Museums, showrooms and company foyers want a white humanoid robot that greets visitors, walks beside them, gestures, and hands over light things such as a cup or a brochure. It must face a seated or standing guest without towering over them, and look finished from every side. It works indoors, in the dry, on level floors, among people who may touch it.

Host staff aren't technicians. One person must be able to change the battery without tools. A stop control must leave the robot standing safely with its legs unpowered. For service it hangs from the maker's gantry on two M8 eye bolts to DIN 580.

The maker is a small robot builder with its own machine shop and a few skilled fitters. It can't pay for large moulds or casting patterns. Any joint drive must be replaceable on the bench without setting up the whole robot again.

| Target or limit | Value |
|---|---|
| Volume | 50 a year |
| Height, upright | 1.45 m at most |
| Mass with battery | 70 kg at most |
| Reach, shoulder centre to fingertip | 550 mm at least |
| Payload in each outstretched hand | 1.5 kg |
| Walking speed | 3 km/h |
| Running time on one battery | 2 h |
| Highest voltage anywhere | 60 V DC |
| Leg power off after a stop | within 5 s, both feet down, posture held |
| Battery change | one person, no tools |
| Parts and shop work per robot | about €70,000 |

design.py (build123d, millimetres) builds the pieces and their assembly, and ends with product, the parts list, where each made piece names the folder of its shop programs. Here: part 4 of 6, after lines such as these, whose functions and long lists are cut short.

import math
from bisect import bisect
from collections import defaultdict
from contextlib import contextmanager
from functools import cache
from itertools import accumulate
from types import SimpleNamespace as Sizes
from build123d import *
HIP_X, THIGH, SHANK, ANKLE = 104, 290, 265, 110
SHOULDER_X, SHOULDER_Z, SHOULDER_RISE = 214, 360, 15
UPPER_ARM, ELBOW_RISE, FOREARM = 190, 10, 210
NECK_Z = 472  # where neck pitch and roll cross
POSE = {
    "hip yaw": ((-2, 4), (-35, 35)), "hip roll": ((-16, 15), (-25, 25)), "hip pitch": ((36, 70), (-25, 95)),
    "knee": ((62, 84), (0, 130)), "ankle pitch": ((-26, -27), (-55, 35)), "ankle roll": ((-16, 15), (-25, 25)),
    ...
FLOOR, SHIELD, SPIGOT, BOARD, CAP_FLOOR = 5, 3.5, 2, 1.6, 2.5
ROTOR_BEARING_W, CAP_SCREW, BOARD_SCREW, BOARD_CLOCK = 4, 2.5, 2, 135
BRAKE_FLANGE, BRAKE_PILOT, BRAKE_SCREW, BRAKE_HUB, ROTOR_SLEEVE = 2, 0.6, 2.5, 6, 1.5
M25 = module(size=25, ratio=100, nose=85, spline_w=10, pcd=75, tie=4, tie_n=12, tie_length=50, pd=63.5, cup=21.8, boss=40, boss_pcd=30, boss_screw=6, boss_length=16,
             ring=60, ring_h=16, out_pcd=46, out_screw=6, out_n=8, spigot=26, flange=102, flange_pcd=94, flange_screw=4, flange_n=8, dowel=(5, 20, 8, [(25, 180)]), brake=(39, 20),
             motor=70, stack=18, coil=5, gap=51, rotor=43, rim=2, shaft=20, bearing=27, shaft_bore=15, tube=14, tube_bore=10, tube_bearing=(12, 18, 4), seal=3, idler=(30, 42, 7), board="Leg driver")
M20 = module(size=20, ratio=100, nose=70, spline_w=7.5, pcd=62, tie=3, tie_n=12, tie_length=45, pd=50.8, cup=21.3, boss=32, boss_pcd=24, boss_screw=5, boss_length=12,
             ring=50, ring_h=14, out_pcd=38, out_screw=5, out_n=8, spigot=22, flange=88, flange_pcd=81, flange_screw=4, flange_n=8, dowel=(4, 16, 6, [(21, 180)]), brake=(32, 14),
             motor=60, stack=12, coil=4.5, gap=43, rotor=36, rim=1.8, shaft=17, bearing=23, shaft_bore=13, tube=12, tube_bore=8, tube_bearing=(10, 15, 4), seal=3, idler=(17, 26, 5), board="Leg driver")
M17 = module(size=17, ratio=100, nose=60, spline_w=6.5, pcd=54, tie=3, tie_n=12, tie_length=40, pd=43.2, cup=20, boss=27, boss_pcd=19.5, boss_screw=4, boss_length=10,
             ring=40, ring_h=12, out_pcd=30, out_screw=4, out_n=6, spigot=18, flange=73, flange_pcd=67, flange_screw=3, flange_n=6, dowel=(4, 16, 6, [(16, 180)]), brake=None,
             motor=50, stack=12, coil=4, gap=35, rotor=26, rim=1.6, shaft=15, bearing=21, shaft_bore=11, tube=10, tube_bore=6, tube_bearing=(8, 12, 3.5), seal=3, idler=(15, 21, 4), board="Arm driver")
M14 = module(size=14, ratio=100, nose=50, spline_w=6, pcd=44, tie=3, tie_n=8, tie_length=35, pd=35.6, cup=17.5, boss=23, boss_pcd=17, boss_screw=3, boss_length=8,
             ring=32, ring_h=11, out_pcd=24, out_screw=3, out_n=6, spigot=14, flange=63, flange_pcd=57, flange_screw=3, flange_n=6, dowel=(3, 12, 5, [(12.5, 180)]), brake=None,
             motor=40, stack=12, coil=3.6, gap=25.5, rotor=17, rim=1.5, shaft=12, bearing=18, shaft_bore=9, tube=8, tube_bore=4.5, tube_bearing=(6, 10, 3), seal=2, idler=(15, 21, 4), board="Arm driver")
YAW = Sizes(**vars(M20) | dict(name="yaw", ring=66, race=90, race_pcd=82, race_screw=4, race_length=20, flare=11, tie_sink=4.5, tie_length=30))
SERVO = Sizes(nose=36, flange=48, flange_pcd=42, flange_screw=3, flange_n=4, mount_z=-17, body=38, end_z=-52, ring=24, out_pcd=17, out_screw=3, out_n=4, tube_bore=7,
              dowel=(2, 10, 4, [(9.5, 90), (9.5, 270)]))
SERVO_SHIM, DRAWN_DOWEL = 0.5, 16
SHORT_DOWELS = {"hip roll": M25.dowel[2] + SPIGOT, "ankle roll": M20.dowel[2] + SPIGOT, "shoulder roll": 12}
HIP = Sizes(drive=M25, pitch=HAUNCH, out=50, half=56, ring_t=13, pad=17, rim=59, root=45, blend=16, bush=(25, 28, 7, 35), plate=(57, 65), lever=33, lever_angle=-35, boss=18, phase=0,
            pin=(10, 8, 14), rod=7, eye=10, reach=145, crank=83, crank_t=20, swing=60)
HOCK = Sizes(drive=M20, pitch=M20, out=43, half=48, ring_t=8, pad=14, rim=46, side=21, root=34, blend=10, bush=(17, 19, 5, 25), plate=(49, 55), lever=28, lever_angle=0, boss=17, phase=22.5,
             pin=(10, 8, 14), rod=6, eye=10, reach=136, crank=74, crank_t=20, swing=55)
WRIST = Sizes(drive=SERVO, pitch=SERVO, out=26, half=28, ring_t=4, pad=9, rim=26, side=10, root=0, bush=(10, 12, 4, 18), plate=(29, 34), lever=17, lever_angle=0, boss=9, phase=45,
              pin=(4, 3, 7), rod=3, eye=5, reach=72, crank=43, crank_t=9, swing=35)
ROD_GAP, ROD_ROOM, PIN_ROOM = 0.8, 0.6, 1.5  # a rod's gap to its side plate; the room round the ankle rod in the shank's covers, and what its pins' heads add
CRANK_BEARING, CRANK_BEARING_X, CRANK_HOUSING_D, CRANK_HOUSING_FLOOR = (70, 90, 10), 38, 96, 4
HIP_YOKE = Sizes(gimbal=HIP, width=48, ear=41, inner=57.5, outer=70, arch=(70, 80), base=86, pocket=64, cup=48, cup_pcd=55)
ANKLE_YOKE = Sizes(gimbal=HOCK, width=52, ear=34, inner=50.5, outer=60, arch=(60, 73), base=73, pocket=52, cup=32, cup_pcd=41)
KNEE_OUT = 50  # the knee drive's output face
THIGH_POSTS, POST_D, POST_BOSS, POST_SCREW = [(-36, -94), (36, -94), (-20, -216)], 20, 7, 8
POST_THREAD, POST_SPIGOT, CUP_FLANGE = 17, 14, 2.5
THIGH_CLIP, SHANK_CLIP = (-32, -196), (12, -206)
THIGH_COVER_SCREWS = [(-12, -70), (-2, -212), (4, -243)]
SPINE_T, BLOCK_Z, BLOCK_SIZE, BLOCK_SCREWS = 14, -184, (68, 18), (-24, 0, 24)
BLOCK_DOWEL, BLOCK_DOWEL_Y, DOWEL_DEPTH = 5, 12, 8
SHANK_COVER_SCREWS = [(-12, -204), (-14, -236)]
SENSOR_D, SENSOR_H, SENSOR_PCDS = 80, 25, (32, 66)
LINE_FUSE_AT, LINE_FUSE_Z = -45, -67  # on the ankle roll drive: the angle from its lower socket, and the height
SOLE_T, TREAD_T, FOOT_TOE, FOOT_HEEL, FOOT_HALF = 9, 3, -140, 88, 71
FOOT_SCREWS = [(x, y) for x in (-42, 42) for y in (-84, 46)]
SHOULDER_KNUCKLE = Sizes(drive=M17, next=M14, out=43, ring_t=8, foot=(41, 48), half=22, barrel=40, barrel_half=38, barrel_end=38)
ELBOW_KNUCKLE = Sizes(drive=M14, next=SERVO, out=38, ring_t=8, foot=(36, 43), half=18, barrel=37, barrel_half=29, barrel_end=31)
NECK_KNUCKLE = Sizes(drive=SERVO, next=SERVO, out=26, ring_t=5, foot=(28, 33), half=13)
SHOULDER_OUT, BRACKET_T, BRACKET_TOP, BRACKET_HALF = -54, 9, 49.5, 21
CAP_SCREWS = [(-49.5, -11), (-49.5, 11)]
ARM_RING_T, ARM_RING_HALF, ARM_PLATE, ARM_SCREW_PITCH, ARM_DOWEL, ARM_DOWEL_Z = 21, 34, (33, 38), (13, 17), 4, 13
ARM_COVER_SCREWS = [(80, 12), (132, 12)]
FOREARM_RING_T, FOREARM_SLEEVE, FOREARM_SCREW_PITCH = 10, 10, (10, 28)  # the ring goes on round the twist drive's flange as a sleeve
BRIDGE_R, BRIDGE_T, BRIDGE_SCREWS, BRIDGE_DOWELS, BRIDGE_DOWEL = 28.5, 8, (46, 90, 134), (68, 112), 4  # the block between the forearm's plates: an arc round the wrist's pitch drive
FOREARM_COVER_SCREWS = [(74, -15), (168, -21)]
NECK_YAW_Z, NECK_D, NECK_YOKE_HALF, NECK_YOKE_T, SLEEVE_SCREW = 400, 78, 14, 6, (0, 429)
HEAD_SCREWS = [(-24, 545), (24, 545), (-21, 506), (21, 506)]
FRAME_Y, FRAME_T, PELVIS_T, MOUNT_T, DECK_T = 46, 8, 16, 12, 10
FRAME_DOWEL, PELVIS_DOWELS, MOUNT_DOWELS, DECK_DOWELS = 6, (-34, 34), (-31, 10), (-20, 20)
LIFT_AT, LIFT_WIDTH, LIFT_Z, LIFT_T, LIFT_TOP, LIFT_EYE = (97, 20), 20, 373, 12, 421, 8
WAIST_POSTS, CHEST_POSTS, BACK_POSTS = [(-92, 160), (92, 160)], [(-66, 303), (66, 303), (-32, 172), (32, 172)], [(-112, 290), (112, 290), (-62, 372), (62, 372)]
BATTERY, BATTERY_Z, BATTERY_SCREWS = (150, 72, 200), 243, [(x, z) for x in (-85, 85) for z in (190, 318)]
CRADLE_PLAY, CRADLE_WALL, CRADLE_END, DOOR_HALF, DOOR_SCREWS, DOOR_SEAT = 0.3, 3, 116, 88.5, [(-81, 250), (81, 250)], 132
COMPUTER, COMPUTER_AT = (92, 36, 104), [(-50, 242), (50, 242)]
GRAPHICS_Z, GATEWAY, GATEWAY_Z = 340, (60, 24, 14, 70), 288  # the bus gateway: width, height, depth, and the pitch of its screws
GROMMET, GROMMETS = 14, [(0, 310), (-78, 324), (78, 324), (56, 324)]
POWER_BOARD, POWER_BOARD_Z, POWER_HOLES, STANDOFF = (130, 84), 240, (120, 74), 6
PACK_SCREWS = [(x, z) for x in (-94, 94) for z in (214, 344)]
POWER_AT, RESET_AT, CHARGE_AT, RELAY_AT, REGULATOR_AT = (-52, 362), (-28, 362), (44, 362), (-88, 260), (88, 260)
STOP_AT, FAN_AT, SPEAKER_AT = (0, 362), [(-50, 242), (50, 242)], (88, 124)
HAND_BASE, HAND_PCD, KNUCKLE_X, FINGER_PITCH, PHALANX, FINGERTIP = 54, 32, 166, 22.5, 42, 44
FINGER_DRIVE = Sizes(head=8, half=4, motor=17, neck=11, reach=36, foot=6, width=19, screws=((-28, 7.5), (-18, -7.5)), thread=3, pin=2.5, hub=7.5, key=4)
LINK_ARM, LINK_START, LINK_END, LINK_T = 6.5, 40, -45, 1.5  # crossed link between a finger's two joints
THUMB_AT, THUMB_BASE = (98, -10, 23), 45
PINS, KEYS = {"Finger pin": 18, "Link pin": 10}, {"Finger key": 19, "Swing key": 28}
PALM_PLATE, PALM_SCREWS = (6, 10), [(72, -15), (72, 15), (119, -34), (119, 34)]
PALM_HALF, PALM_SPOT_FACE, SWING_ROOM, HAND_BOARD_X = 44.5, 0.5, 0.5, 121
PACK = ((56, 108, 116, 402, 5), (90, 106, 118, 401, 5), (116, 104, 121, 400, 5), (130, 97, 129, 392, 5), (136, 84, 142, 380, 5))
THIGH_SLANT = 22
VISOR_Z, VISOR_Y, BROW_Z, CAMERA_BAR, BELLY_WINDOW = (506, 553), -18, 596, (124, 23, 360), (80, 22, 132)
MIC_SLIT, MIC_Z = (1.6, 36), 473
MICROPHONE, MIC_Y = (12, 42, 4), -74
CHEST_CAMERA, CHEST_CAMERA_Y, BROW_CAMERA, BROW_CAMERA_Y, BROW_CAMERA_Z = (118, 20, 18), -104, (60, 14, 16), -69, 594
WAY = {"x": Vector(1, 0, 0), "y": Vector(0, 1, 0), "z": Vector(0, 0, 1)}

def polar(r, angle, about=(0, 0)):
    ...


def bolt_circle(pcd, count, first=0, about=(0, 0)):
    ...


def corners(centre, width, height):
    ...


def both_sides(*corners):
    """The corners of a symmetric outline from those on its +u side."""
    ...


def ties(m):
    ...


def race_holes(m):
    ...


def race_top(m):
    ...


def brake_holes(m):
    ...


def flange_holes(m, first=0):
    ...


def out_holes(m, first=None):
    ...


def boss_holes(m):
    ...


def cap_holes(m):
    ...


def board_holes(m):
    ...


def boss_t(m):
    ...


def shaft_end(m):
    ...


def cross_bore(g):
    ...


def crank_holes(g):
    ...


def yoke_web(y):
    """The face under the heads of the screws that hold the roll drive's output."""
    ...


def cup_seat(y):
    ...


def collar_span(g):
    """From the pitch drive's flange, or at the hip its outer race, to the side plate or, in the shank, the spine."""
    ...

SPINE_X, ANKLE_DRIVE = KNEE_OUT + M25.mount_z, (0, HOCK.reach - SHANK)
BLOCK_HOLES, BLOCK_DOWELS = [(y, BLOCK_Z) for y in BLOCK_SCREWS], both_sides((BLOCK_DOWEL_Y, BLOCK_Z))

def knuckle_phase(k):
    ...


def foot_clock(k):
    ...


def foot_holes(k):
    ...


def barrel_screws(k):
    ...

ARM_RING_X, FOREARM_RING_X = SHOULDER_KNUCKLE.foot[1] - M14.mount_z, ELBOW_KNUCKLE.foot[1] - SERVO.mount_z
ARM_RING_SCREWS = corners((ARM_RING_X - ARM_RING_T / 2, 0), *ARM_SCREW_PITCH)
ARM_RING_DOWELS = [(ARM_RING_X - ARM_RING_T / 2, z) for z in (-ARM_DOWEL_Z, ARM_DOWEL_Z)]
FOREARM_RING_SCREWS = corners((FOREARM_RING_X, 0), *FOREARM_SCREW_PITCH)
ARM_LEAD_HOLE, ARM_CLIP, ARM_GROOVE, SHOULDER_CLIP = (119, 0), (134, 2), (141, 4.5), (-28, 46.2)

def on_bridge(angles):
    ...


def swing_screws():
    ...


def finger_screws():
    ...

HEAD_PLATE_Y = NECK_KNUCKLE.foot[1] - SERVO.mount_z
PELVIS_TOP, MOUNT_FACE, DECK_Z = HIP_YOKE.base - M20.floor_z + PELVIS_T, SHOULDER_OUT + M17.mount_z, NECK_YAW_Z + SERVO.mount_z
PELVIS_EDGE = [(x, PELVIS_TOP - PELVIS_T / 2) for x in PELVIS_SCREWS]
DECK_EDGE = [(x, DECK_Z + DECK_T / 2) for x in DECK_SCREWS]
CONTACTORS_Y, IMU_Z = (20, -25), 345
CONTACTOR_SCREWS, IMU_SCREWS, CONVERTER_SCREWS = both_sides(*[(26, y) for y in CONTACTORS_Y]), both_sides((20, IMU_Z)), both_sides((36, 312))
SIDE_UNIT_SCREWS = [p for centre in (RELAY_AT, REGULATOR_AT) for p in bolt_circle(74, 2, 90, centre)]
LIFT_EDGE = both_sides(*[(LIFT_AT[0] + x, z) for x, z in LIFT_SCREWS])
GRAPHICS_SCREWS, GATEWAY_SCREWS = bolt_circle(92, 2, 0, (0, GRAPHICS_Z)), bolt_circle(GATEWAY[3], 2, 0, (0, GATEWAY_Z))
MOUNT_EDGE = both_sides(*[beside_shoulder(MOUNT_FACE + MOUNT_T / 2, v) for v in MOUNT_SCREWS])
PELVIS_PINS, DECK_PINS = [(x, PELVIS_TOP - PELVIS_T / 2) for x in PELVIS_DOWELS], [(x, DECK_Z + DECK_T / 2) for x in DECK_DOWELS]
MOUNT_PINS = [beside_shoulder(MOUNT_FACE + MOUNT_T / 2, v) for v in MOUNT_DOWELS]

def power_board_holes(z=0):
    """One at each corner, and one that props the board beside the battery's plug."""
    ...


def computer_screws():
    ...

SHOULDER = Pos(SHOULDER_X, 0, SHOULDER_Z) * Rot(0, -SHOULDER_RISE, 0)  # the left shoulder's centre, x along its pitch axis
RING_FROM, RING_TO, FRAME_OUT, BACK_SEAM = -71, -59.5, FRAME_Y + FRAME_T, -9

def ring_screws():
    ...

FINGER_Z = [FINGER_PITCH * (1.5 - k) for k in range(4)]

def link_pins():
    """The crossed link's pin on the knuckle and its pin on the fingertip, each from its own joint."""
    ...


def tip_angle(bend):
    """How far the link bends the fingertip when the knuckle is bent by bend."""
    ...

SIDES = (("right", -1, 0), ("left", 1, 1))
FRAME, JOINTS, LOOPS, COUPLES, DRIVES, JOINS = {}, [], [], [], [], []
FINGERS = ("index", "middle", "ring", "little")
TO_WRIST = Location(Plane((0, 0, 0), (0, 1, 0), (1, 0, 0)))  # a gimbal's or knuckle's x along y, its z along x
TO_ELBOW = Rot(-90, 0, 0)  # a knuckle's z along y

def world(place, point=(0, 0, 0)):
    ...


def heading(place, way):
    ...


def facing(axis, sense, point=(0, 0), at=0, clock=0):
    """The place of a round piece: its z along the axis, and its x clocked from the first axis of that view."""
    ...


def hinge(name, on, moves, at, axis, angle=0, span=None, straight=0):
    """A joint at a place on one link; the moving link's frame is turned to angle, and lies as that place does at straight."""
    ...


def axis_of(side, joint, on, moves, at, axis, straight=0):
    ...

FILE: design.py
def parallelogram(s, joint, g, link, cross, at, reach, sense, turned=Pos()):
    """The crank and rod that tilt a cross. at: the joint on the link; reach: from there to the crank, along the gimbal's z."""
    angles, span = POSE[joint]
    angle, lever = angles[s == "left"], Pos(0, *polar(g.lever, g.lever_angle))
    hinge(f"{s} {joint} crank", f"{s} {link}", f"{s} {joint} crank", at * turned * Pos(0, 0, reach), (sense, 0, 0), angle, span)
    hinge(f"{s} {joint} rod", f"{s} {joint} crank", f"{s} {joint} rod", lever * Pos(g.plate[1], 0, 0), (-sense, 0, 0), angle, span)
    pin = FRAME[f"{s} {cross}"] * turned * lever * Pos(g.plate[1], 0, 0)
    LOOPS.append({"between": [f"{s} {joint} rod", f"{s} {cross}"], "at": world(pin), "axis": heading(pin, (1, 0, 0))})


def in_hand(s, place):
    """A place in the left hand, or its mirror image in the right, for pieces that are symmetric about their own z = 0."""
    if s == "left":
        return place
    plane, flip = Plane(place), lambda v: Vector(v.X, -v.Y, v.Z)
    return Location(Plane(flip(plane.origin), flip(plane.x_dir), -flip(plane.z_dir)))


THUMB_ROOT, THUMB_JOINT = Location(Plane(THUMB_AT, (0, 0, 1), (1, 0, 0))), Location(Plane((THUMB_BASE, 0, 0), (1, 0, 0), (0, 1, 0)))


def hand_joints(s, i):
    (bends, span), (a, b) = POSE["finger"], link_pins()
    bend, tip = bends[i], tip_angle(bends[i])
    for finger, z in zip(FINGERS, FINGER_Z):
        name, knuckle = f"{s} {finger}", in_hand(s, Pos(KNUCKLE_X, 0, z))
        hinge(f"{name} finger", f"{s} hand", f"{name} phalanx", knuckle, (0, 0, -1), bend, span)
        hinge(f"{name} tip", f"{name} phalanx", f"{name} fingertip", Pos(PHALANX, 0, 0), (0, 0, -1), tip, [tip_angle(end) for end in span])
        end = polar(LINK_ARM, LINK_END - tip - bend, polar(PHALANX, -bend))
        hinge(f"{name} link", f"{s} hand", f"{name} link", knuckle * Pos(*a, FINGER_DRIVE.half + 0.3), (0, 0, 1), math.degrees(math.atan2(end[1] - a[1], end[0] - a[0])))
        pin = FRAME[f"{name} fingertip"] * Pos(*b, FINGER_DRIVE.half + 0.3)
        LOOPS.append({"between": [f"{name} link", f"{name} fingertip"], "at": world(pin), "axis": heading(pin, (0, 0, 1))})
    axis_of(s, "thumb swing", "hand", "thumb base", in_hand(s, THUMB_ROOT), (0, 0, 1))
    axis_of(s, "thumb bend", "thumb base", "thumb", THUMB_JOINT * Rot(180 * (s == "right"), 0, 0), (0, 0, -1))


def skeleton():
    """Sets every link's frame, with the right sole on the floor."""
    roll, pitch, knee = (math.radians(POSE[joint][0][0]) for joint in ("hip roll", "hip pitch", "knee"))
    FRAME["trunk"] = Pos(0, 0, ANKLE + math.cos(roll) * (THIGH * math.cos(pitch) + SHANK * math.cos(knee - pitch)))
    axis_of("", "neck yaw", "trunk", "neck", Pos(), (0, 0, 1))
    axis_of("", "neck pitch", "neck", "neck knuckle", Pos(0, 0, NECK_Z), (1, 0, 0))
    axis_of("", "neck roll", "neck knuckle", "head", Pos(), (0, 1, 0))
    for s, k, i in SIDES:
        axis_of(s, "hip yaw", "trunk", "hip yoke", Pos(k * HIP_X, 0, 0), (0, 0, k))
        axis_of(s, "hip roll", "hip yoke", "hip", Pos(), (0, -k, 0))
        axis_of(s, "hip pitch", "hip", "thigh", Pos(), (-1, 0, 0))
        axis_of(s, "knee", "thigh", "shank", Pos(0, 0, -THIGH), (1, 0, 0))
        axis_of(s, "ankle pitch", "shank", "ankle", Pos(0, 0, -SHANK), (1, 0, 0))
        axis_of(s, "ankle roll", "ankle", "foot", Pos(), (0, k, 0))
        parallelogram(s, "hip pitch", HIP, "thigh", "hip", Pos(), -HIP.reach, 1)
        parallelogram(s, "ankle pitch", HOCK, "shank", "ankle", Pos(0, 0, -SHANK), HOCK.reach, 1)
        axis_of(s, "shoulder pitch", "trunk", "shoulder", Rot(0, 0, 90 - 90 * k) * SHOULDER, (-k, 0, 0), 90)
        axis_of(s, "shoulder roll", "shoulder", "shoulder barrel", Pos(), (0, 0, k), 90)
        axis_of(s, "arm twist", "shoulder barrel", "upper arm", Pos(), (k, 0, 0))
        axis_of(s, "elbow", "upper arm", "elbow barrel", Pos(UPPER_ARM, 0, ELBOW_RISE), (0, -1, 0))
        axis_of(s, "forearm twist", "elbow barrel", "forearm", Pos(), (k, 0, 0))
        axis_of(s, "wrist pitch", "forearm", "wrist", Pos(FOREARM, 0, 0), (0, -1, 0))
        axis_of(s, "wrist roll", "wrist", "hand", Pos(), (0, 0, -k))
        parallelogram(s, "wrist pitch", WRIST, "forearm", "wrist", Pos(FOREARM, 0, 0), -WRIST.reach, -1, TO_WRIST)
        hand_joints(s, i)


# ================================================================ putting it together
# Machine screws are class 12.9 and go in with medium threadlocker. Cables are threaded and plugged as each joint closes.
PLACES, BODIES, ORDER = defaultdict(list), defaultdict(list), []
bench = [ORDER]
X, Y, Z, MINUS_X, MINUS_Y, MINUS_Z = (1, 0, 0), (0, 1, 0), (0, 0, 1), (-1, 0, 0), (0, -1, 0), (0, 0, -1)


def copy_of(piece, link, place=None):
    PLACES[piece].append(place or FRAME[link])
    BODIES[link].append(f"{piece}-{len(PLACES[piece])}")
    return BODIES[link][-1]


def step(names, place, way, travel):
    """way: where it comes from, in the frame of place; a list of moves leads from its place outward."""
    bench[-1].append({"put": names})
    if isinstance(way, list):
        bench[-1][-1]["path"] = [heading(place, move) for move in way]
    elif way:
        bench[-1][-1] |= {"from": heading(place, way), "travel": travel}


def put(piece, link, place=None, way=None, travel=30, **joins):
    name = copy_of(piece, link, place)
    step([name], place or FRAME[link], way, travel)
    JOINS.extend([name, other, how] for how, others in joins.items() for other in ([others] if isinstance(others, str) else others))
    return name


@contextmanager
def aside(name):
    """Steps that build a group on a bench of its own."""
    bench.append([])
    yield
    steps = bench.pop()
    bench[-1].append({"group": name, "steps": steps})


def bring(name, place, way, travel=30):
    step(["@" + name], place, way, travel)


def screws(link, place, axis, sense, points, head, d, length, kind="Screw", well=2):
    """Screws whose heads bear at head along the axis and point the way of sense."""
    names = [copy_of(f"{kind} M{d}x{length}" if kind == "Screw" else f"{kind} {d}x{length}", link, place * facing(axis, sense, p, head)) for p in points]
    step(names, place, tuple(WAY[axis] * sense), length + well)


def dowels(link, place, axis, sense, points, start, d, length, host):
    """Dowels that are pressed into host against the way of sense, until their ends lie at start."""
    names = [copy_of(f"Dowel {d}x{length}", link, place * facing(axis, sense, p, start)) for p in points]
    step(names, place, tuple(WAY[axis] * sense), length + 10)
    JOINS.extend([name, host, "press"] for name in names)


def bearing(size, place, way, inner_link, outer_link, shaft=None, housing=None):
    """A ball bearing that stands on z = 0 of place."""
    name = "Bearing {}x{}x{}".format(*size)
    rings = copy_of(name + " inner ring", inner_link, place), copy_of(name + " outer ring", outer_link, place)
    step(list(rings), place, way, 3 * size[2])
    JOINS.extend([ring, seat_, "press"] for ring, seat_ in zip(rings, (shaft, housing)) if seat_)
    return rings


# Each axis: rated and peak torque in N m and speed in degrees a second, after the gearing.
RATING = {"hip yaw": (45, 80, 300), "hip roll": (87, 160, 300), "hip pitch": (87, 160, 320), "knee": (87, 200, 320), "ankle pitch": (45, 107, 360), "ankle roll": (45, 80, 360),
          "shoulder pitch": (24, 60, 210), "shoulder roll": (24, 60, 210), "arm twist": (10, 30, 270), "elbow": (10, 30, 270), "forearm twist": (5, 12, 360),
          "wrist pitch": (5, 8, 360), "wrist roll": (5, 8, 360), "neck yaw": (3, 4.5, 360), "neck pitch": (3, 4.5, 360), "neck roll": (3, 4.5, 360),
          "finger": (0.5, 1, 120), "thumb swing": (0.5, 1, 120), "thumb bend": (0.5, 1, 120)}
MODULE_AT, OUTPUT_AT = {}, {}


def driven(joint, by, brake=False):
    rated, peak, speed = next(rating for kind, rating in RATING.items() if f" {joint}".endswith(f" {kind}"))
    DRIVES.append({"joint": joint, "by": by, "rated": rated, "peak": peak, "speed": speed, "brake": brake})


def liner(link, mouth, d, length, host):
    """A cable bush, bonded in flush; the z of mouth points out of the bore."""
    put(f"Cable bush {d}x{length}", link, mouth * Pos(0, 0, -length), Z, length + 2, glue=host)


def build_module(m, joint, case, out, place, out_clock=0, geared=None):
    """Builds a servo module aside. geared: the joint that its output turns, if that is a crank."""
    geared, n, rotor, turned = geared or joint, m.size, joint + " rotor", place * Rot(0, 0, out_clock)
    own = next(j for j in JOINTS if j["name"] == geared)
    sense = round(Vector(own["axis"]).dot(Vector(heading(place, Z)))) * (1 if own["moves"] == out else -1)
    hinge(rotor, case, rotor, FRAME[case].inverse() * place * Pos(0, 0, m.stack_z - m.stack / 2), Z)
    size, back = (m.shaft, m.bearing, ROTOR_BEARING_W), place * Pos(0, 0, m.board_z) * Rot(180, 0, 0)
    MODULE_AT[joint], nose = (m, case, out, place), m.name
    with aside(joint + " drive"):
        housing = put(f"Motor housing {n}", case, place)
        front = bearing(size, place * Pos(0, 0, m.floor_z - FLOOR), MINUS_Z, rotor, case)
        if m.brake:
            put(f"Brake {n}", case, place, MINUS_Z, 35)
            screws(case, place, "z", -1, brake_holes(m), m.floor_z - FLOOR + BRAKE_PILOT - BRAKE_FLANGE, BRAKE_SCREW, 6)
        stator = [copy_of(f"Stator {n}", case, place), copy_of(f"Windings {n}", case, place)]
        step(stator, place, MINUS_Z, 35)
        with aside(rotor):
            carrier = shaft = put(f"Rotor shaft {n}", rotor, place)
            if m.brake:
                put(f"Brake hub {n}", rotor, place, Z, 40, press=shaft)
                carrier = put(f"Rotor cup {n}", rotor, place, MINUS_Z, 35, press=shaft)
            magnets = put(f"Rotor {n}", rotor, place, Z if m.brake else MINUS_Z, 35, glue=carrier)
            bearing(size, place * Pos(0, 0, m.shield_z + 2.5), MINUS_Z, rotor, case, shaft=shaft)
            put(f"Tube seal {n}", rotor, place, MINUS_Z, 12, press=shaft)
            bearing(m.tube_bearing, place * Pos(0, 0, shaft_end(m)), MINUS_Z, out, rotor, housing=shaft)
        bring(rotor, place, MINUS_Z, 60)
        put(f"Wave washer {n}", case, place, MINUS_Z, 10)
        put(f"End shield {n}", case, place, MINUS_Z, 15)
        put(f"Motor encoder ring {n}", rotor, place, MINUS_Z, 10, glue=shaft)
        wave = put(f"Wave generator {n}", rotor, place, Z, 20, press=shaft)
        put(f"Circular spline {n}", case, place, Z, 20)
        put(f"Gear housing {nose}", case, place, Z, 15)
        if m.flare:
            screws(case, place, "z", 1, ties(m), m.cup_z - m.tie_sink, m.tie, m.tie_length)
        with aside(joint + " output"):
            rings = [copy_of(f"Output ring {nose}", out, turned), copy_of(f"Output race {nose}", case, place)]
            step(rings, place, None, 0)
            OUTPUT_AT[joint] = (rings[0], turned)
            pin_output(joint, SHORT_DOWELS.get(joint.split(" ", 1)[1]))
            cup = put(f"Flexspline {n}", out, turned, MINUS_Z, 10)
            screws(out, turned, "z", -1, boss_holes(m), m.cup_z - boss_t(m), m.boss_screw, m.boss_length)
            tube = put(f"Cable tube {n}", out, turned, Z, 100, glue=rings[0])
        bring(joint + " output", place, Z, 100)
        screws(case, place, "z", 1, race_holes(m), race_top(m) - m.race_sink, m.race_screw, m.race_length)
        put(f"Joint encoder ring {n}", out, place, MINUS_Z, 10, glue=tube)
        put(m.board, case, back, Z, 10)
        screws(case, place, "z", -1, board_holes(m), m.board_z - BOARD, BOARD_SCREW, 8)
        cap = put(f"Module cap {n}", case, place, MINUS_Z, 15)
        screws(case, place, "z", -1, cap_holes(m), m.end_z + CAP_SCREW + 0.2, CAP_SCREW, 16)
        if joint.endswith(("hip yaw", "knee", "shoulder pitch", "arm twist")):
            liner(case, place * facing("z", -1, at=m.end_z - 0.5 - m.idler[2]), m.tube + 2, m.idler[2], cap)
        if joint.endswith(("hip roll", "knee", "ankle roll", "elbow")):
            bearing(m.idler, place * facing("z", -1, at=m.end_z - 0.5), Z, case, out, shaft=cap)
    JOINS.extend([[stator[0], housing, "glue"], [front[1], housing, "glue"], [front[0], shaft, "press"]])
    COUPLES.append({"follows": rotor, "drive": geared, "ratio": -m.ratio * sense, "between": [wave, cup], "unit": True})
    driven(joint, [stator[0], magnets], bool(m.brake))


def fit_drive(m, joint, case, out, place, way=None, out_clock=0, geared=None):
    """A module or a bought servo, brought in along its own axis."""
    if m is not SERVO:
        build_module(m, joint, case, out, place, out_clock, geared)
        bring(joint + " drive", place, way, 45)
        return
    pair = [copy_of("Servo case", case, place), copy_of("Servo output", out, place * Rot(0, 0, out_clock))]
    step(pair, place, way, 25)
    MODULE_AT[joint], OUTPUT_AT[joint] = (m, case, out, place), (pair[1], place * Rot(0, 0, out_clock))
    driven(joint, pair)


def clock(place, link_place):
    """How far about a drive's axis a place on its output is turned from the place of its case."""
    way = Plane(place.inverse() * link_place).x_dir
    return math.degrees(math.atan2(way.Y, way.X))


def mount(m, joint, case, out, case_place, out_place, way=MINUS_Z, geared=None):
    fit_drive(m, joint, case, out, case_place, way, clock(case_place, out_place), geared)


def flange_screws(m, link, place, thickness, length, skip=0):
    screws(link, place, "z", 1, flange_holes(m)[skip:], m.mount_z + thickness, m.flange_screw, length)


def pin_output(joint, own_length=0):
    """Presses the dowels into the output of the joint's drive: a module's before it is built, a bought servo's through its link."""
    (m, _, link, _), (output, place) = MODULE_AT[joint], OUTPUT_AT[joint]
    d, length, depth, places = m.dowel
    dowels(link, place, "z", 1, [polar(*p) for p in places], -depth, d, own_length or length, output)


def output_screws(m, link, place, thickness, length):
    screws(link, place, "z", 1, out_holes(m), thickness, m.out_screw, length)


def build_roll(g, name, joint, link, other, at, other_at):
    """A cross with its roll drive, as a group. Gives the cross and the output's place."""
    case, out = at * facing("y", 1, at=g.out, clock=g.phase + {HIP.out: 180, HOCK.out: 225, WRIST.out: 0}[g.out]), other_at * facing("y", 1, at=g.out)
    with aside(link):
        cross = put(name + " cross", link, at)
        tip = g.plate[0] + g.bush[2]
        liner(link, at * facing("x", -1, at=-tip), cross_bore(g), tip - g.drive.flange // 2 - 1, cross)
        mount(g.drive, joint, link, other, case, out)
        flange_screws(g.drive, link, case, g.ring_t, {HIP.out: 25, HOCK.out: 16, WRIST.out: 10}[g.out])
        if g is HOCK:
            put("Line fuse", link, case * Rot(0, 0, LINE_FUSE_AT), X, 10, glue=f"Motor housing 20-{len(PLACES['Motor housing 20'])}")
        if g is not WRIST:
            close_ball(name, link, at, cross)
    return cross, out


def close_ball(name, link, at, cross):
    first = put(name + " ball A", link, at, X, 70, glue=cross)
    put(name + " ball B", link, at, MINUS_X, 70, glue=[cross, first])


def close_yoke(y, name, link, out):
    """Screws a roll drive's output to its yoke, and slides the cup over the far-side bearing."""
    g, place = y.gimbal, out * facing("z", 1, at=-y.gimbal.out)
    far = FRAME[link] * (Rot(0, 180, 0) if y is ANKLE_YOKE else Pos()) * facing("y", -1)
    output_screws(g.drive, link, out, yoke_web(y) - g.out, 16 if y is HIP_YOKE else 14)
    put(name + " idler cup", link, far, Z, 25)
    screws(link, far, "z", 1, bolt_circle(y.cup_pcd, 3, 90), cup_seat(y) + CUP_FLANGE, 3, 8)
    return [place * Pos(0, 0, y.outer), far * Pos(0, 0, y.outer)]


def plate_bush(g, name, at, side, link, plate):
    put(name + " trunnion bush", link, at * facing("x", side, at=side * g.half), MINUS_Z, 10, press=plate)


def fit_crank(g, name, joint):
    link, m = joint + " crank", g.drive
    if g is HOCK:
        with aside(link):
            crank = put(name + " crank", link, FRAME[link] * facing("x", 1))
            bearing(CRANK_BEARING, FRAME[link] * facing("x", 1, at=CRANK_BEARING_X), MINUS_Z, link, MODULE_AT[joint][1], shaft=crank)
        bring(link, FRAME[link], X, 25)
    else:
        put(name + " crank", link, None, X, 25)
    if m is SERVO:
        pin_output(joint)
    screws(link, FRAME[link], "x", 1, crank_holes(g), g.plate[1] + 0.3 - m.out_screw, m.out_screw, {HIP.out: 22, HOCK.out: 22, WRIST.out: 10}[g.out])


def crank_place(g, joint):
    return FRAME[joint + " crank"] * facing("x", 1, at=g.plate[1] + 0.5 - g.crank_t, clock=g.lever_angle)


def fit_rod(g, name, joint, cross_link, cross_at, toward):
    link = joint + " rod"
    place = FRAME[link] * facing("x", 1, at=ROD_GAP, clock=90 * toward)
    with aside(link):
        rod = put(name + " rod", link, place)
        for x in (0, g.reach):
            put(name + " rod bush", link, place * Pos(x, 0, 0), Z, 10, press=rod)
    bring(link, place, Z, 15)
    for owner, at in ((joint + " crank", FRAME[joint + " crank"]), (cross_link, cross_at)):
        put(name + " rod pin", owner, at * facing("x", 1, polar(g.lever, g.lever_angle), g.plate[1] + 0.5), Z, 30)


def side_covers(s, k, name, link, points, foot, trims=()):
    """The two halves of a thigh or shank, and the lid over the inner one's screws."""
    at, side = FRAME[link], s.capitalize()
    slant = THIGH_SLANT if name == "thigh" else 0
    shell = at * Rot(-slant, 0, 0)
    with aside(link + " cover"):
        outer = put(f"{side} {name} outer", link, shell)
        for trim in trims:
            put(f"{side} {trim} trim", link, None, (-k, 0, 0), 30, glue=outer)
    bring(link + " cover", at, (k, 0, 0), 110)
    screws(link, at, "x", k, points, k * (foot + 2), 3, 8)
    inner = put(f"{side} {name} inner", link, shell, [(-k * 44, 0, 0), (0, *polar(22, slant - 90)), (-k * 110, 0, 0)] if trims else (-k, 0, 0), 150)
    screws(link, at, "x", -k, points, -k * (foot + 2), 3, 8)
    put(f"{side} {name} lid", link, None, (-k, 0, 0), 15, glue=inner)


def build_foot(s):
    foot, at = f"{s} foot", FRAME[f"{s} foot"]
    low = TREAD_T - ANKLE
    sole = put("Sole plate", foot)
    put("Force sensor", foot, None, Z, 10)
    screws(foot, at, "z", -1, bolt_circle(SENSOR_PCDS[1], 6), low + 5.2, 5, 12)
    put("Foot cover", foot, None, Z, 40)
    screws(foot, at, "z", -1, FOOT_SCREWS, low + 5, 2.9, 13, "Tapping screw")
    put("Tread", foot, at * Pos(0, 0, -ANKLE), MINUS_Z, 10, glue=sole)
    yoke = put("Ankle yoke", foot, at * Rot(0, 180, 0), MINUS_Z, 25)
    screws(foot, at, "z", 1, bolt_circle(SENSOR_PCDS[0], 6, 30), -ANKLE_YOKE.arch[0] - 5.2, 5, 14)
    liner(foot, at * facing("z", 1, at=-ANKLE_YOKE.arch[0]), 12, 10, yoke)
    ankle = f"{s} ankle"
    _, out = build_roll(HOCK, "Ankle", f"{s} ankle roll", ankle, foot, FRAME[ankle], at)
    bring(ankle, at, [(0, -SPIGOT - 0.3, 0), (0, 0, 100)])
    for place in close_yoke(ANKLE_YOKE, "Ankle", foot, out):
        put("Ankle cap", foot, place, Z, 10, glue=yoke)


def build_shank(s, k):
    shank, thigh_link, ankle = f"{s} shank", f"{s} thigh", f"{s} ankle"
    at, g, pitch = FRAME[shank], HOCK, f"{s} ankle pitch"
    knee, drive = at * facing("x", 1, at=KNEE_OUT, clock=270), at * facing("x", 1, ANKLE_DRIVE, g.plate[1] + 0.5 - g.crank_t)
    spine = put("Shank spine", shank)
    dowels(shank, at, "x", 1, BLOCK_DOWELS, SPINE_X - DOWEL_DEPTH, BLOCK_DOWEL, 30, spine)
    mount(M25, f"{s} knee", shank, thigh_link, knee, FRAME[thigh_link] * facing("x", 1, (0, -THIGH), KNEE_OUT))
    flange_screws(M25, shank, knee, SPINE_T, 25)
    put("Shank collar", shank, at * facing("x", 1, ANKLE_DRIVE), MINUS_Z, 15)
    mount(g.pitch, pitch, shank, pitch + " crank", drive, crank_place(g, pitch), geared=pitch + " crank")
    put("Crank housing", shank, at * facing("x", 1, ANKLE_DRIVE), Z, 15)
    flange_screws(M20, shank, drive, SPINE_X + SPINE_T + CRANK_HOUSING_FLOOR - collar_span(g)[0], 40)
    fit_crank(g, "Ankle", pitch)
    with aside(f"{s} foot"):
        build_foot(s)
    with aside(f"{s} rod cheek"):
        cheek = put("Shank cheek A", shank)
        plate_bush(g, "Ankle", at * Pos(0, 0, -SHANK), 1, shank, cheek)
    bring(f"{s} rod cheek", at, X, 30)
    block = put("Shank block", shank, None, MINUS_X, 70)
    dowels(shank, at, "x", -1, BLOCK_DOWELS, DOWEL_DEPTH - g.plate[0], BLOCK_DOWEL, 14, block)
    screws(shank, at, "x", 1, BLOCK_HOLES, g.plate[1] - 7.8, 6, 45)
    bring(f"{s} foot", at, [(-12, 0, 0), (0, 0, -120)])
    with aside(f"{s} far cheek"):
        cheek = put("Shank cheek B", shank)
        plate_bush(g, "Ankle", at * Pos(0, 0, -SHANK), -1, shank, cheek)
        put("Cable clip", shank, at * facing("x", -1, SHANK_CLIP, -g.plate[1], 90), Z, 10, glue=cheek)
    bring(f"{s} far cheek", at, MINUS_X, 30)
    screws(shank, at, "x", -1, BLOCK_HOLES, -g.plate[1], 6, 18)
    fit_rod(g, "Ankle", pitch, ankle, FRAME[ankle], -1)
    side_covers(s, k, "shank", shank, SHANK_COVER_SCREWS, g.plate[1])


def build_hip(s, k):
    """The yaw drive with the yoke, the roll drive and the ball that hang on it."""
    yoke_link, hip, at = f"{s} hip yoke", f"{s} hip", FRAME[f"{s} hip yoke"]
    yaw = FRAME["trunk"] * facing("z", -1, (k * HIP_X, 0), HIP_YOKE.base, 135 + 45 * k)
    yoke = put("Hip yoke", yoke_link)
    mount(YAW, f"{s} hip yaw", "trunk", yoke_link, yaw, at * facing("z", -1, at=HIP_YOKE.base, clock=90))
    screws(yoke_link, at * facing("z", -1, at=HIP_YOKE.base), "z", 1, out_holes(M20), 8, M20.out_screw, 14, well=30)
    _, out = build_roll(HIP, "Hip", f"{s} hip roll", hip, yoke_link, FRAME[hip], at)
    bring(hip, at, [(0, -SPIGOT - 0.3, 0), (0, 0, -110)])
    for place in close_yoke(HIP_YOKE, "Hip", yoke_link, out):
        put("Hip cap", yoke_link, place, Z, 10, glue=yoke)


def build_thigh(s, k):
    link, hip, shank, pitch, g = f"{s} thigh", f"{s} hip", f"{s} shank", f"{s} hip pitch", HIP
    at = FRAME[link]
    drive = at * facing("x", 1, (0, -g.reach), g.plate[1] + 0.5 - g.crank_t, 90)
    with aside(link):
        plate = put("Thigh plate A", link)
        plate_bush(g, "Hip", at, 1, link, plate)
        put("Thigh collar", link, at * facing("x", 1, (0, -g.reach)), MINUS_Z, 15)
        mount(g.pitch, pitch, link, pitch + " crank", drive, crank_place(g, pitch), geared=pitch + " crank")
        screws(link, drive, "z", 1, flange_holes(M25), g.crank_t - 4.7, 4, 40)
        fit_crank(g, "Hip", pitch)
        step([copy_of("Thigh post", link, at * facing("x", 1, p)) for p in THIGH_POSTS], at, MINUS_X, 120)
        screws(link, at, "x", 1, THIGH_POSTS, g.plate[1] - POST_SCREW - 0.2, POST_SCREW, 20)
        with aside(shank):
            build_shank(s, k)
        bring(shank, at, MINUS_X, 150)
        output_screws(M25, link, at * facing("x", 1, (0, -THIGH), KNEE_OUT), g.plate[1] - 7 - KNEE_OUT, 16)
    bring(link, at, [(11, 0, 0), (0, 0, -130)])
    with aside(link + " far plate"):
        plate = put("Thigh plate B", link)
        plate_bush(g, "Hip", at, -1, link, plate)
        put("Cable clip", link, at * facing("x", -1, THIGH_CLIP, -g.plate[1], 90), Z, 10, glue=plate)
    bring(link + " far plate", at, MINUS_X, 30)
    screws(link, at, "x", -1, THIGH_POSTS, POST_SCREW + 0.2 - g.plate[1], POST_SCREW, 20)
    fit_rod(g, "Hip", pitch, hip, FRAME[hip], 1)
    side_covers(s, k, "thigh", link, THIGH_COVER_SCREWS, g.plate[1], ("hip", "knee"))


def finger_drive(joint, case, out, place, way, kind="Finger"):
    pair = [copy_of(kind + " drive case", case, place), copy_of(kind + " drive output", out)]
    step(pair, place, way, 30)
    driven(joint, pair)
    return pair


def build_hand(s):
    link, f, side = f"{s} hand", FINGER_DRIVE, s.capitalize()
    at, plain, k = FRAME[link] * in_hand(s, Pos()), FRAME[link], 1 if s == "left" else -1
    frame_ = put("Palm frame", link, at)
    hubs = [finger_drive(f"{s} {finger} finger", link, f"{s} {finger} phalanx", plain * in_hand(s, Pos(KNUCKLE_X, 0, z)), MINUS_Y)[1] for finger, z in zip(FINGERS, FINGER_Z)]
    screws(link, at, "y", 1, finger_screws(), PALM_PLATE[1] - PALM_SPOT_FACE, 2, 6)
    swing = finger_drive(f"{s} thumb swing", link, f"{s} thumb base", plain * in_hand(s, THUMB_ROOT * Rot(180, 0, 0)), MINUS_Y)[1]
    screws(link, at, "y", 1, swing_screws(), PALM_PLATE[1] - PALM_SPOT_FACE, 2, 16)
    put("Hand controller", link, at * facing("y", 1, (HAND_BOARD_X, 0), PALM_PLATE[1]), Z, 10, glue=frame_)
    base, thumb = f"{s} thumb base", f"{s} thumb"
    with aside(base):
        root = put("Thumb base", base)
        case, hub = finger_drive(f"{s} thumb bend", base, thumb, FRAME[base] * THUMB_JOINT * Rot(180 * (s == "right"), 0, 0) * Rot(180, 0, 0), X, "Thumb")
        JOINS.append([case, root, "glue"])
        tip = put("Thumb", thumb, None, X, 25)
        put("Finger key", thumb, None, Z, 22, glue=[tip, hub])
        put("Fingertip pad", thumb, None, MINUS_Y, 10, glue=tip)
    bring(base, FRAME[base], X, 35)
    put("Swing key", base, None, (0, 0, k), 32, glue=[root, swing])
    palm = put(f"{side} palm", link, None, (0, -k, 0), 110)
    put(f"{side} hand back", link, None, (0, k, 0), 20)
    screws(link, plain, "y", k, PALM_SCREWS, k * (PALM_PLATE[1] + 2), 2.2, 13, "Tapping screw")
    put(f"{side} palm pad", link, None, (0, -k, 0), 15, glue=palm)
    cover = put("Knuckle cover", link, at, X, 45, glue=palm)
    put("Knuckle pad", link, at, MINUS_Y, 10, glue=cover)
    for finger, hub in list(zip(FINGERS, hubs))[::-k]:
        name = f"{s} {finger}"
        bone_link, tip_link = name + " phalanx", name + " fingertip"
        put("Finger link", name + " link", None, [(0, 0, 2.2), (60, 0, 0)])
        bone = put("Phalanx", bone_link, None, X, 60)
        tip = put("Fingertip", tip_link, None, X, 20)
        put("Finger key", bone_link, None, Z, 20, glue=[bone, hub])
        put("Finger pin", bone_link, FRAME[bone_link] * Pos(PHALANX, 0, -PINS["Finger pin"] / 2), Z, 20, press=bone)
        put("Link pin", tip_link, FRAME[tip_link] * Pos(*link_pins()[1], -f.half), Z, 20, press=tip)
        put("Phalanx pad", bone_link, None, MINUS_Y, 10, glue=bone)
        put("Fingertip pad", tip_link, None, MINUS_Y, 10, glue=tip)


def build_wrist(s):
    hand_link, wrist = f"{s} hand", f"{s} wrist"
    at, gimbal = FRAME[hand_link], FRAME[wrist] * TO_WRIST
    build_hand(s)
    fork = put("Wrist fork", hand_link, None, MINUS_X, 15)
    screws(hand_link, at, "x", -1, bolt_circle(HAND_PCD, 4, 45), HAND_BASE - 5, 3, 12)
    cross, _ = build_roll(WRIST, "Wrist", f"{s} wrist roll", wrist, hand_link, gimbal, at * TO_WRIST)
    bring(wrist, at, MINUS_X, 60)
    put("Servo shim", hand_link, at * facing("z", -1, at=-WRIST.out, clock=180), X, 30)
    pin_output(f"{s} wrist roll", DRAWN_DOWEL)
    for way in (-1, 1):
        screws(hand_link, at, "z", way, out_holes(SERVO), way * (WRIST.out + 5), 3, 10)
        put("Wrist cap", hand_link, at * facing("z", way, at=way * 41.5), Z, 10, glue=fork)
    close_ball("Wrist", wrist, gimbal, cross)


def fix_bridge(link, gimbal, side, bridge):
    dowels(link, gimbal, "x", side, on_bridge(BRIDGE_DOWELS), side * (WRIST.plate[0] - 5), BRIDGE_DOWEL, 10, bridge)
    screws(link, gimbal, "x", side, on_bridge(BRIDGE_SCREWS), side * (WRIST.plate[1] - 2.8), 3, 10)


def build_forearm(s):
    link, elbow, wrist, pitch, g = f"{s} forearm", f"{s} elbow barrel", f"{s} wrist", f"{s} wrist pitch", WRIST
    at, far = FRAME[link], ELBOW_KNUCKLE.foot[1]
    gimbal, twist = at * Pos(FOREARM, 0, 0) * TO_WRIST, at * facing("x", -1, at=far)
    drive = gimbal * facing("x", 1, (0, -g.reach), g.plate[1] + 0.5 - g.crank_t)
    put("Forearm ring", link)
    mount(SERVO, f"{s} forearm twist", link, elbow, twist, FRAME[elbow] * facing("x", -1, at=far))
    flange_screws(SERVO, link, twist, FOREARM_RING_T, 16)
    with aside(link + " rod plate"):
        plate = put("Forearm plate A", link, gimbal)
        put("Forearm collar", link, gimbal * facing("x", 1, (0, -g.reach)), MINUS_Z, 15)
        mount(g.pitch, pitch, link, pitch + " crank", drive, crank_place(g, pitch))
        screws(link, drive, "z", 1, flange_holes(SERVO)[1:], g.crank_t - 3, 3, 30)
        fit_crank(g, "Wrist", pitch)
        bridge = put("Forearm bridge", link, gimbal, MINUS_X, 65)
        fix_bridge(link, gimbal, 1, bridge)
        with aside(wrist + " and hand"):
            build_wrist(s)
        plate_bush(g, "Wrist", gimbal, 1, link, plate)
        bring(wrist + " and hand", gimbal, [(-8, 0, 0), (0, 0, 80)])
    bring(link + " rod plate", gimbal, X, 70)
    screws(link, at, "y", 1, FOREARM_RING_SCREWS, g.plate[1] - 2, 3, 8)
    with aside(link + " far plate"):
        plate = put("Forearm plate B", link, gimbal)
        plate_bush(g, "Wrist", gimbal, -1, link, plate)
    bring(link + " far plate", gimbal, MINUS_X, 20)
    fix_bridge(link, gimbal, -1, bridge)
    screws(link, at, "y", -1, FOREARM_RING_SCREWS, 2 - g.plate[1], 3, 8)
    fit_rod(g, "Wrist", pitch, wrist, FRAME[wrist] * TO_WRIST, 1)
    for half, way in (("Forearm cover", 1), ("Forearm cover B", -1)):
        put(half, link, None, (0, way, 0), 50)
        screws(link, at, "y", way, FOREARM_COVER_SCREWS, way * (g.plate[1] + 2), 2.5, 6)


def fit_knuckle(k, name, joint, beyond, link, other, at, other_at, lengths):
    """Pins and screws a knuckle to the output of the joint beyond it, and fits its own drive and barrel."""
    case = at * facing("z", 1, at=k.out, clock=knuckle_phase(k))
    put(name + " knuckle", link, at, MINUS_X, 15)
    if k.next is SERVO:
        pin_output(beyond)
    screws(link, at, "x", -1, foot_holes(k), k.foot[0], 3, lengths[0])
    mount(k.drive, joint, link, other, case, other_at * facing("z", 1, at=k.out, clock=180 * (k is not NECK_KNUCKLE)))
    flange_screws(k.drive, link, case, k.ring_t, lengths[1])
    for half in (at, at * Rot(180, 0, 0)) if k is not NECK_KNUCKLE else ():
        put(name + " barrel", link, half, Y, 45)
        screws(link, half, "y", 1, barrel_screws(k), k.half + 2, 2.5, 6)


def fit_arm_plate(link, half, way, ring):
    at = FRAME[link]
    plate = put("Arm plate " + half, link, None, (0, way, 0), 15)
    if way > 0:
        put("Arm cable clip", link, at * facing("y", 1, ARM_CLIP, ARM_PLATE[1]), Z, 10, glue=plate)
    dowels(link, at, "y", way, ARM_RING_DOWELS, way * (ARM_RING_HALF - DOWEL_DEPTH), ARM_DOWEL, 12, ring)
    screws(link, at, "y", way, ARM_RING_SCREWS, way * (ARM_PLATE[1] - 1), 4, 10)

def build_arm(s):
    link, barrel, elbow, k = f"{s} upper arm", f"{s} shoulder barrel", f"{s} elbow barrel", ELBOW_KNUCKLE
    at, far = FRAME[link], SHOULDER_KNUCKLE.foot[1]
    twist, joint = at * facing("x", -1, at=far), at * Pos(UPPER_ARM, 0, ELBOW_RISE) * TO_ELBOW
    ring = put("Arm ring", link)
    mount(M14, f"{s} arm twist", link, barrel, twist, FRAME[barrel] * facing("x", -1, at=far, clock=foot_clock(SHOULDER_KNUCKLE)))
    flange_screws(M14, link, twist, ARM_RING_T, 30)
    fit_arm_plate(link, "A", 1, ring)
    with aside(f"{s} forearm"):
        build_forearm(s)
        fit_knuckle(k, "Elbow", f"{s} elbow", f"{s} forearm twist", elbow, link, FRAME[elbow] * TO_ELBOW, joint, (12, 16))
    bring(f"{s} forearm", at, [(0, -8, 0), (90, 0, 0)])
    output_screws(M14, link, joint * Pos(0, 0, k.out), 2.5, 8)
    fit_arm_plate(link, "B", -1, ring)
    put("Upper arm underside", link, None, MINUS_Z, 50)
    screws(link, at, "z", -1, [(ARM_RING_X - ARM_RING_T / 2, 0)], -ARM_RING_HALF - 2, 3, 8)
    for half, way in (("A", 1), ("B", -1)):
        cover = put("Upper arm cover " + half, link, None, (0, way, 0), 55)
        screws(link, at, "y", way, ARM_COVER_SCREWS, way * (ARM_PLATE[1] + 2), 2.5, 6)
        put("Elbow cap", link, at * facing("y", way, (UPPER_ARM, ELBOW_RISE), way * 45.4), Z, 10, glue=cover)
    fit_knuckle(SHOULDER_KNUCKLE, "Shoulder", f"{s} shoulder roll", f"{s} arm twist", barrel, f"{s} shoulder", FRAME[barrel], FRAME[f"{s} shoulder"], (12, 16))


def fit_arm(s):
    link, at, k = f"{s} shoulder", FRAME[f"{s} shoulder"], SHOULDER_KNUCKLE
    bracket = put("Shoulder bracket", link, None, X, 15)
    put("Arm cable clip", link, at * facing("y", 1, SHOULDER_CLIP, BRACKET_HALF), Z, 10, glue=bracket)
    output_screws(M17, link, at * facing("x", 1, at=SHOULDER_OUT), BRACKET_T - 4.2, 10)
    with aside(f"{s} arm"):
        build_arm(s)
    bring(f"{s} arm", at, [(0, 0, -7), (90, 0, 0)])
    output_screws(M17, link, at * Pos(0, 0, k.out), BRACKET_TOP - 3.7 - k.out, 8)
    for half in (at, at * Rot(180, 0, 0)):
        put("Shoulder cap", link, half, Z, 70)
        screws(link, half, "z", 1, CAP_SCREWS, BRACKET_TOP + 2, 3, 8)


def build_head():
    neck, head, k = FRAME["neck"], FRAME["head"] * Pos(0, 0, -NECK_Z), NECK_KNUCKLE
    put("Neck yoke", "neck", None, Z, 15)
    pin_output("neck yaw")
    output_screws(SERVO, "neck", neck * Pos(0, 0, NECK_YAW_Z), 7, 12)
    put("Neck sleeve", "neck", None, Z, 100)
    for way in (-1, 1):
        screws("neck", neck, "x", way, [SLEEVE_SCREW], way * (k.out + NECK_YOKE_T + 2), 3, 8, well=20)
    with aside("neck drives"):
        roll = FRAME["head"] * facing("y", -1, at=k.foot[1], clock=45)
        put("Head frame", "head", head)
        mount(SERVO, "neck roll", "head", "neck knuckle", roll, FRAME["neck knuckle"] * facing("y", -1, at=k.foot[1]))
        flange_screws(SERVO, "head", roll, 5, 10)
        fit_knuckle(k, "Neck", "neck pitch", "neck roll", "neck knuckle", "neck", FRAME["neck knuckle"] * TO_WRIST, neck * Pos(0, 0, NECK_Z) * TO_WRIST, (10, 10))
    bring("neck drives", neck, Z, 60)
    put("Servo shim", "neck", neck * facing("x", -1, (0, NECK_Z), -k.out, 90), X, 30)
    pin_output("neck pitch", DRAWN_DOWEL)
    for way in (-1, 1):
        screws("neck", neck, "x", way, bolt_circle(SERVO.out_pcd, 4, 45, (0, NECK_Z)), way * (k.out + NECK_YOKE_T), 3, 10)
    with aside("face"):
        liner = put("Head liner", "head", head)
        visor = put("Visor", "head", head, MINUS_Y, 90, glue=liner)
        put("Display", "head", head, Y, 30, glue=visor)
        put("Microphone", "head", head * facing("y", 1, (0, MIC_Z), MIC_Y), Z, 15, glue=liner)
    bring("face", head, Z, 125)
    screws("head", head, "y", 1, HEAD_SCREWS, HEAD_PLATE_Y + 2, 3, 6)
    put("Face mask", "head", head, MINUS_Y, 80, glue=liner)
    for side, way in (("Left", X), ("Right", MINUS_X)):
        put(side + " nape", "head", head, way, 100, glue=liner)
        put(side + " ear", "head", head, way, 30, glue=liner)
    with aside("helmet"):
        dome = put("Helmet", "head", head)
        trim = put("Brow trim", "head", head, Z, 70, glue=dome)
        window = put("Brow window", "head", head, MINUS_Y, 25, glue=trim)
        put("Brow camera", "head", head * facing("y", 1, (0, BROW_CAMERA_Z), BROW_CAMERA_Y), Z, 20, glue=window)
    bring("helmet", head, Z, 30)
    JOINS.append([dome, liner, "glue"])


def pin_frame(side, members):
    """Dowels a frame plate to members, each (copy, places)."""
    for member, points in members:
        dowels("trunk", FRAME["trunk"], "y", side, points, side * (FRAME_Y - DOWEL_DEPTH), FRAME_DOWEL, DOWEL_DEPTH + FRAME_T, member)


def build_frame():
    at = FRAME["trunk"]
    pinned = [(put("Pelvis plate", "trunk"), PELVIS_PINS)]
    for s, k, _ in SIDES:
        with aside(f"{s} leg"):
            build_hip(s, k)
            build_thigh(s, k)
        bring(f"{s} leg", at, MINUS_Z, 55)
        screws("trunk", at, "z", 1, bolt_circle(M20.flange_pcd, M20.flange_n, 0, (k * HIP_X, 0)), PELVIS_TOP, M20.flange_screw, 25)
    for y in CONTACTORS_Y:
        put("Contactor", "trunk", at * Pos(0, y, PELVIS_TOP), Z, 15)
    screws("trunk", at, "z", 1, CONTACTOR_SCREWS, PELVIS_TOP + 3, 4, 10)
    with aside("back plate"):
        put("Back plate", "trunk")
        points = power_board_holes(POWER_BOARD_Z)
        step([copy_of("Spacer", "trunk", at * facing("y", -1, p, FRAME_Y)) for p in points], at, MINUS_Y, 10)
        put("Power board", "trunk", at * facing("y", -1, (0, POWER_BOARD_Z), FRAME_Y - STANDOFF), Z, 10)
        screws("trunk", at, "y", -1, points, FRAME_Y - STANDOFF - BOARD, 3, 12)
        put("Converter", "trunk", at * facing("y", -1, (0, CONVERTER_SCREWS[0][1]), FRAME_Y), Z, 10)
        for piece, point in (("Safety relay", RELAY_AT), ("Shunt regulator", REGULATOR_AT)):
            put(piece, "trunk", at * facing("y", -1, point, FRAME_Y, 90), Z, 10)
        screws("trunk", at, "y", -1, CONVERTER_SCREWS + SIDE_UNIT_SCREWS, FRAME_Y - 3, 3, 8)
    bring("back plate", at, Y, 50)
    pin_frame(1, pinned)
    screws("trunk", at, "y", 1, PELVIS_EDGE, FRAME_OUT, 5, 18)
    for s, k, _ in SIDES:
        place = at * Rot(0, 0, 90 - 90 * k) * SHOULDER
        drive = place * facing("x", 1, at=SHOULDER_OUT)
        with aside(f"{s} shoulder mount"):
            pinned.append((put("Shoulder mount", "trunk", place), [(k * x, z) for x, z in MOUNT_PINS]))
            mount(M17, f"{s} shoulder pitch", "trunk", f"{s} shoulder", drive, FRAME[f"{s} shoulder"] * facing("x", 1, at=SHOULDER_OUT))
            flange_screws(M17, "trunk", drive, MOUNT_T, 20)
        bring(f"{s} shoulder mount", at, MINUS_Y, 100)
    pin_frame(1, pinned[-2:])
    screws("trunk", at, "y", 1, MOUNT_EDGE, FRAME_OUT, 5, 16)
    for x, _ in both_sides(LIFT_AT):
        put("Lifting block", "trunk", at * Pos(x, 0, 0), Z, 30)
    screws("trunk", at, "y", 1, LIFT_EDGE, FRAME_OUT, 5, 18)
    with aside("neck deck"):
        pinned.append((put("Neck deck", "trunk"), DECK_PINS))
        drive = at * facing("z", 1, at=NECK_YAW_Z, clock=45)
        mount(SERVO, "neck yaw", "trunk", "neck", drive, FRAME["neck"] * Pos(0, 0, NECK_YAW_Z))
        flange_screws(SERVO, "trunk", drive, DECK_T, 16)
    bring("neck deck", at, MINUS_Y, 100)
    pin_frame(1, pinned[-1:])
    screws("trunk", at, "y", 1, DECK_EDGE, FRAME_OUT, 4, 16)
    with aside("front plate"):
        plate = put("Front plate", "trunk")
        for point in GROMMETS:
            put("Grommet", "trunk", at * facing("y", 1, point, -FRAME_OUT), Z, 12, press=plate)
        put("Bus gateway", "trunk", at * facing("y", 1, (0, GATEWAY_Z), -FRAME_Y), Z, 10)
        screws("trunk", at, "y", 1, GATEWAY_SCREWS, 3 - FRAME_Y, 3, 10)
        put("Inertial unit", "trunk", at * facing("y", 1, (0, IMU_Z), -FRAME_Y), Z, 10)
        screws("trunk", at, "y", 1, IMU_SCREWS, 3 - FRAME_Y, 3, 10)
        for centre in FAN_AT:
            put("Fan", "trunk", at * facing("y", 1, centre, -FRAME_Y), Z, 10)
            screws("trunk", at, "y", 1, corners(centre, 50, 50)[1:3], 15 - FRAME_Y, 4, 20)
        for centre in COMPUTER_AT:
            put("Computer", "trunk", at * facing("y", -1, centre, -FRAME_OUT), Z, 10)
        put("Graphics module", "trunk", at * facing("y", -1, (0, GRAPHICS_Z), -FRAME_OUT), Z, 10)
        screws("trunk", at, "y", -1, computer_screws() + GRAPHICS_SCREWS, -FRAME_OUT - 3, 4, 10)
    bring("front plate", at, MINUS_Y, 30)
    pin_frame(-1, pinned)
    for points, d, length in ((PELVIS_EDGE + LIFT_EDGE, 5, 18), (MOUNT_EDGE, 5, 16), (DECK_EDGE, 4, 16)):
        screws("trunk", at, "y", -1, points, -FRAME_OUT, d, length)
    for _, k, _ in SIDES:
        place = at * Pos(0, -FRAME_Y - FRAME_T / 2, 0) * Rot(0, 0, 90 - 90 * k)
        for piece in ("Waist baffle", "Shoulder baffle"):
            put(piece, "trunk", place, (0, -k, 0), 15, glue=plate)


def cover_trunk():
    at = FRAME["trunk"]
    with aside("waist"):
        waist = put("Waist front", "trunk")
        for point in both_sides(SPEAKER_AT):
            put("Speaker", "trunk", at * facing("y", 1, point, -90), Z, 15, glue=waist)
        put("Crotch cover", "trunk", None, MINUS_Z, 15, glue=waist)
    bring("waist", at, MINUS_Y, 130)
    screws("trunk", at, "y", -1, WAIST_POSTS, -FRAME_OUT - 2, 3, 8)
    put("Waist back", "trunk", None, Y, 100)
    screws("trunk", at, "y", 1, WAIST_POSTS, FRAME_OUT + 2, 3, 8)
    with aside("chest"):
        chest = put("Chest", "trunk")
        collar = put("Collar", "trunk", None, MINUS_Y, 130, glue=chest)
        window = put("Camera window", "trunk", None, MINUS_Y, 25, glue=collar)
        put("Camera bar", "trunk", at * facing("y", 1, (0, CAMERA_BAR[2]), CHEST_CAMERA_Y), Z, 20, glue=window)
        window = put("Belly window", "trunk", None, MINUS_Y, 15, glue=chest)
        put("Belly camera", "trunk", at * facing("y", 1, (0, BELLY_WINDOW[2]), -108), Z, 20, glue=window)
    bring("chest", at, MINUS_Y, 140)
    screws("trunk", at, "y", 1, CHEST_POSTS, -FRAME_Y, 2.9, 19, "Tapping screw")
    put("Back", "trunk", None, Y, 100)
    screws("trunk", at, "y", 1, BACK_POSTS, FRAME_OUT + 2, 3, 8)
    for s, k, _ in SIDES:
        put(f"{s.capitalize()} waist panel", "trunk", None, (k, -0.2, 0), 60, glue=waist)
        place = at * Rot(0, 0, 90 - 90 * k) * SHOULDER
        put(f"{s.capitalize()} shoulder ring", "trunk", None, (k, 0, math.tan(math.radians(SHOULDER_RISE))), 25)
        screws("trunk", place, "x", 1, ring_screws(), RING_FROM + 2, 3, 8)
    with aside("cradle"):
        cradle = put("Battery cradle", "trunk")
        for point in DOOR_SCREWS:
            put("Threaded insert", "trunk", at * facing("y", 1, point, FRAME_OUT + BATTERY[1]), Z, 12, press=cradle)
    bring("cradle", at, Y, 60)
    screws("trunk", at, "y", 1, BATTERY_SCREWS, FRAME_OUT + 4, 5, 12)
    with aside("battery cover"):
        put("Battery cover", "trunk")
        for piece, point in (("Stop button", STOP_AT), ("Power button", POWER_AT), ("Reset button", RESET_AT), ("Charge socket", CHARGE_AT)):
            place = at * facing("y", 1, point, PACK[-1][0])
            put(piece, "trunk", place, Z, 35)
            put("Panel nut", "trunk", place, MINUS_Z, 30)
    bring("battery cover", at, Y, 90)
    screws("trunk", at, "y", 1, PACK_SCREWS, FRAME_OUT + 2, 3, 8)
    put("Battery", "trunk", at * facing("y", 1, (0, BATTERY_Z), FRAME_OUT, 180), Z, 95)
    put("Battery door", "trunk", None, Y, 25)
    for point in DOOR_SCREWS:
        put("Thumb screw", "trunk", at * facing("y", 1, point, DOOR_SEAT), Z, 18)


def build_robot():
    skeleton()
    build_frame()
    cover_trunk()
    for s, _, _ in SIDES:
        fit_arm(s)
    build_head()


# ================================================================ what is made and what is bought
NYLON, RESIN, ALU_6061, ALU_7075, SHAFT_STEEL = "PA12", "resin", "aluminium 6061-T6", "aluminium 7075-T6", "alloy steel 42CrMo4"
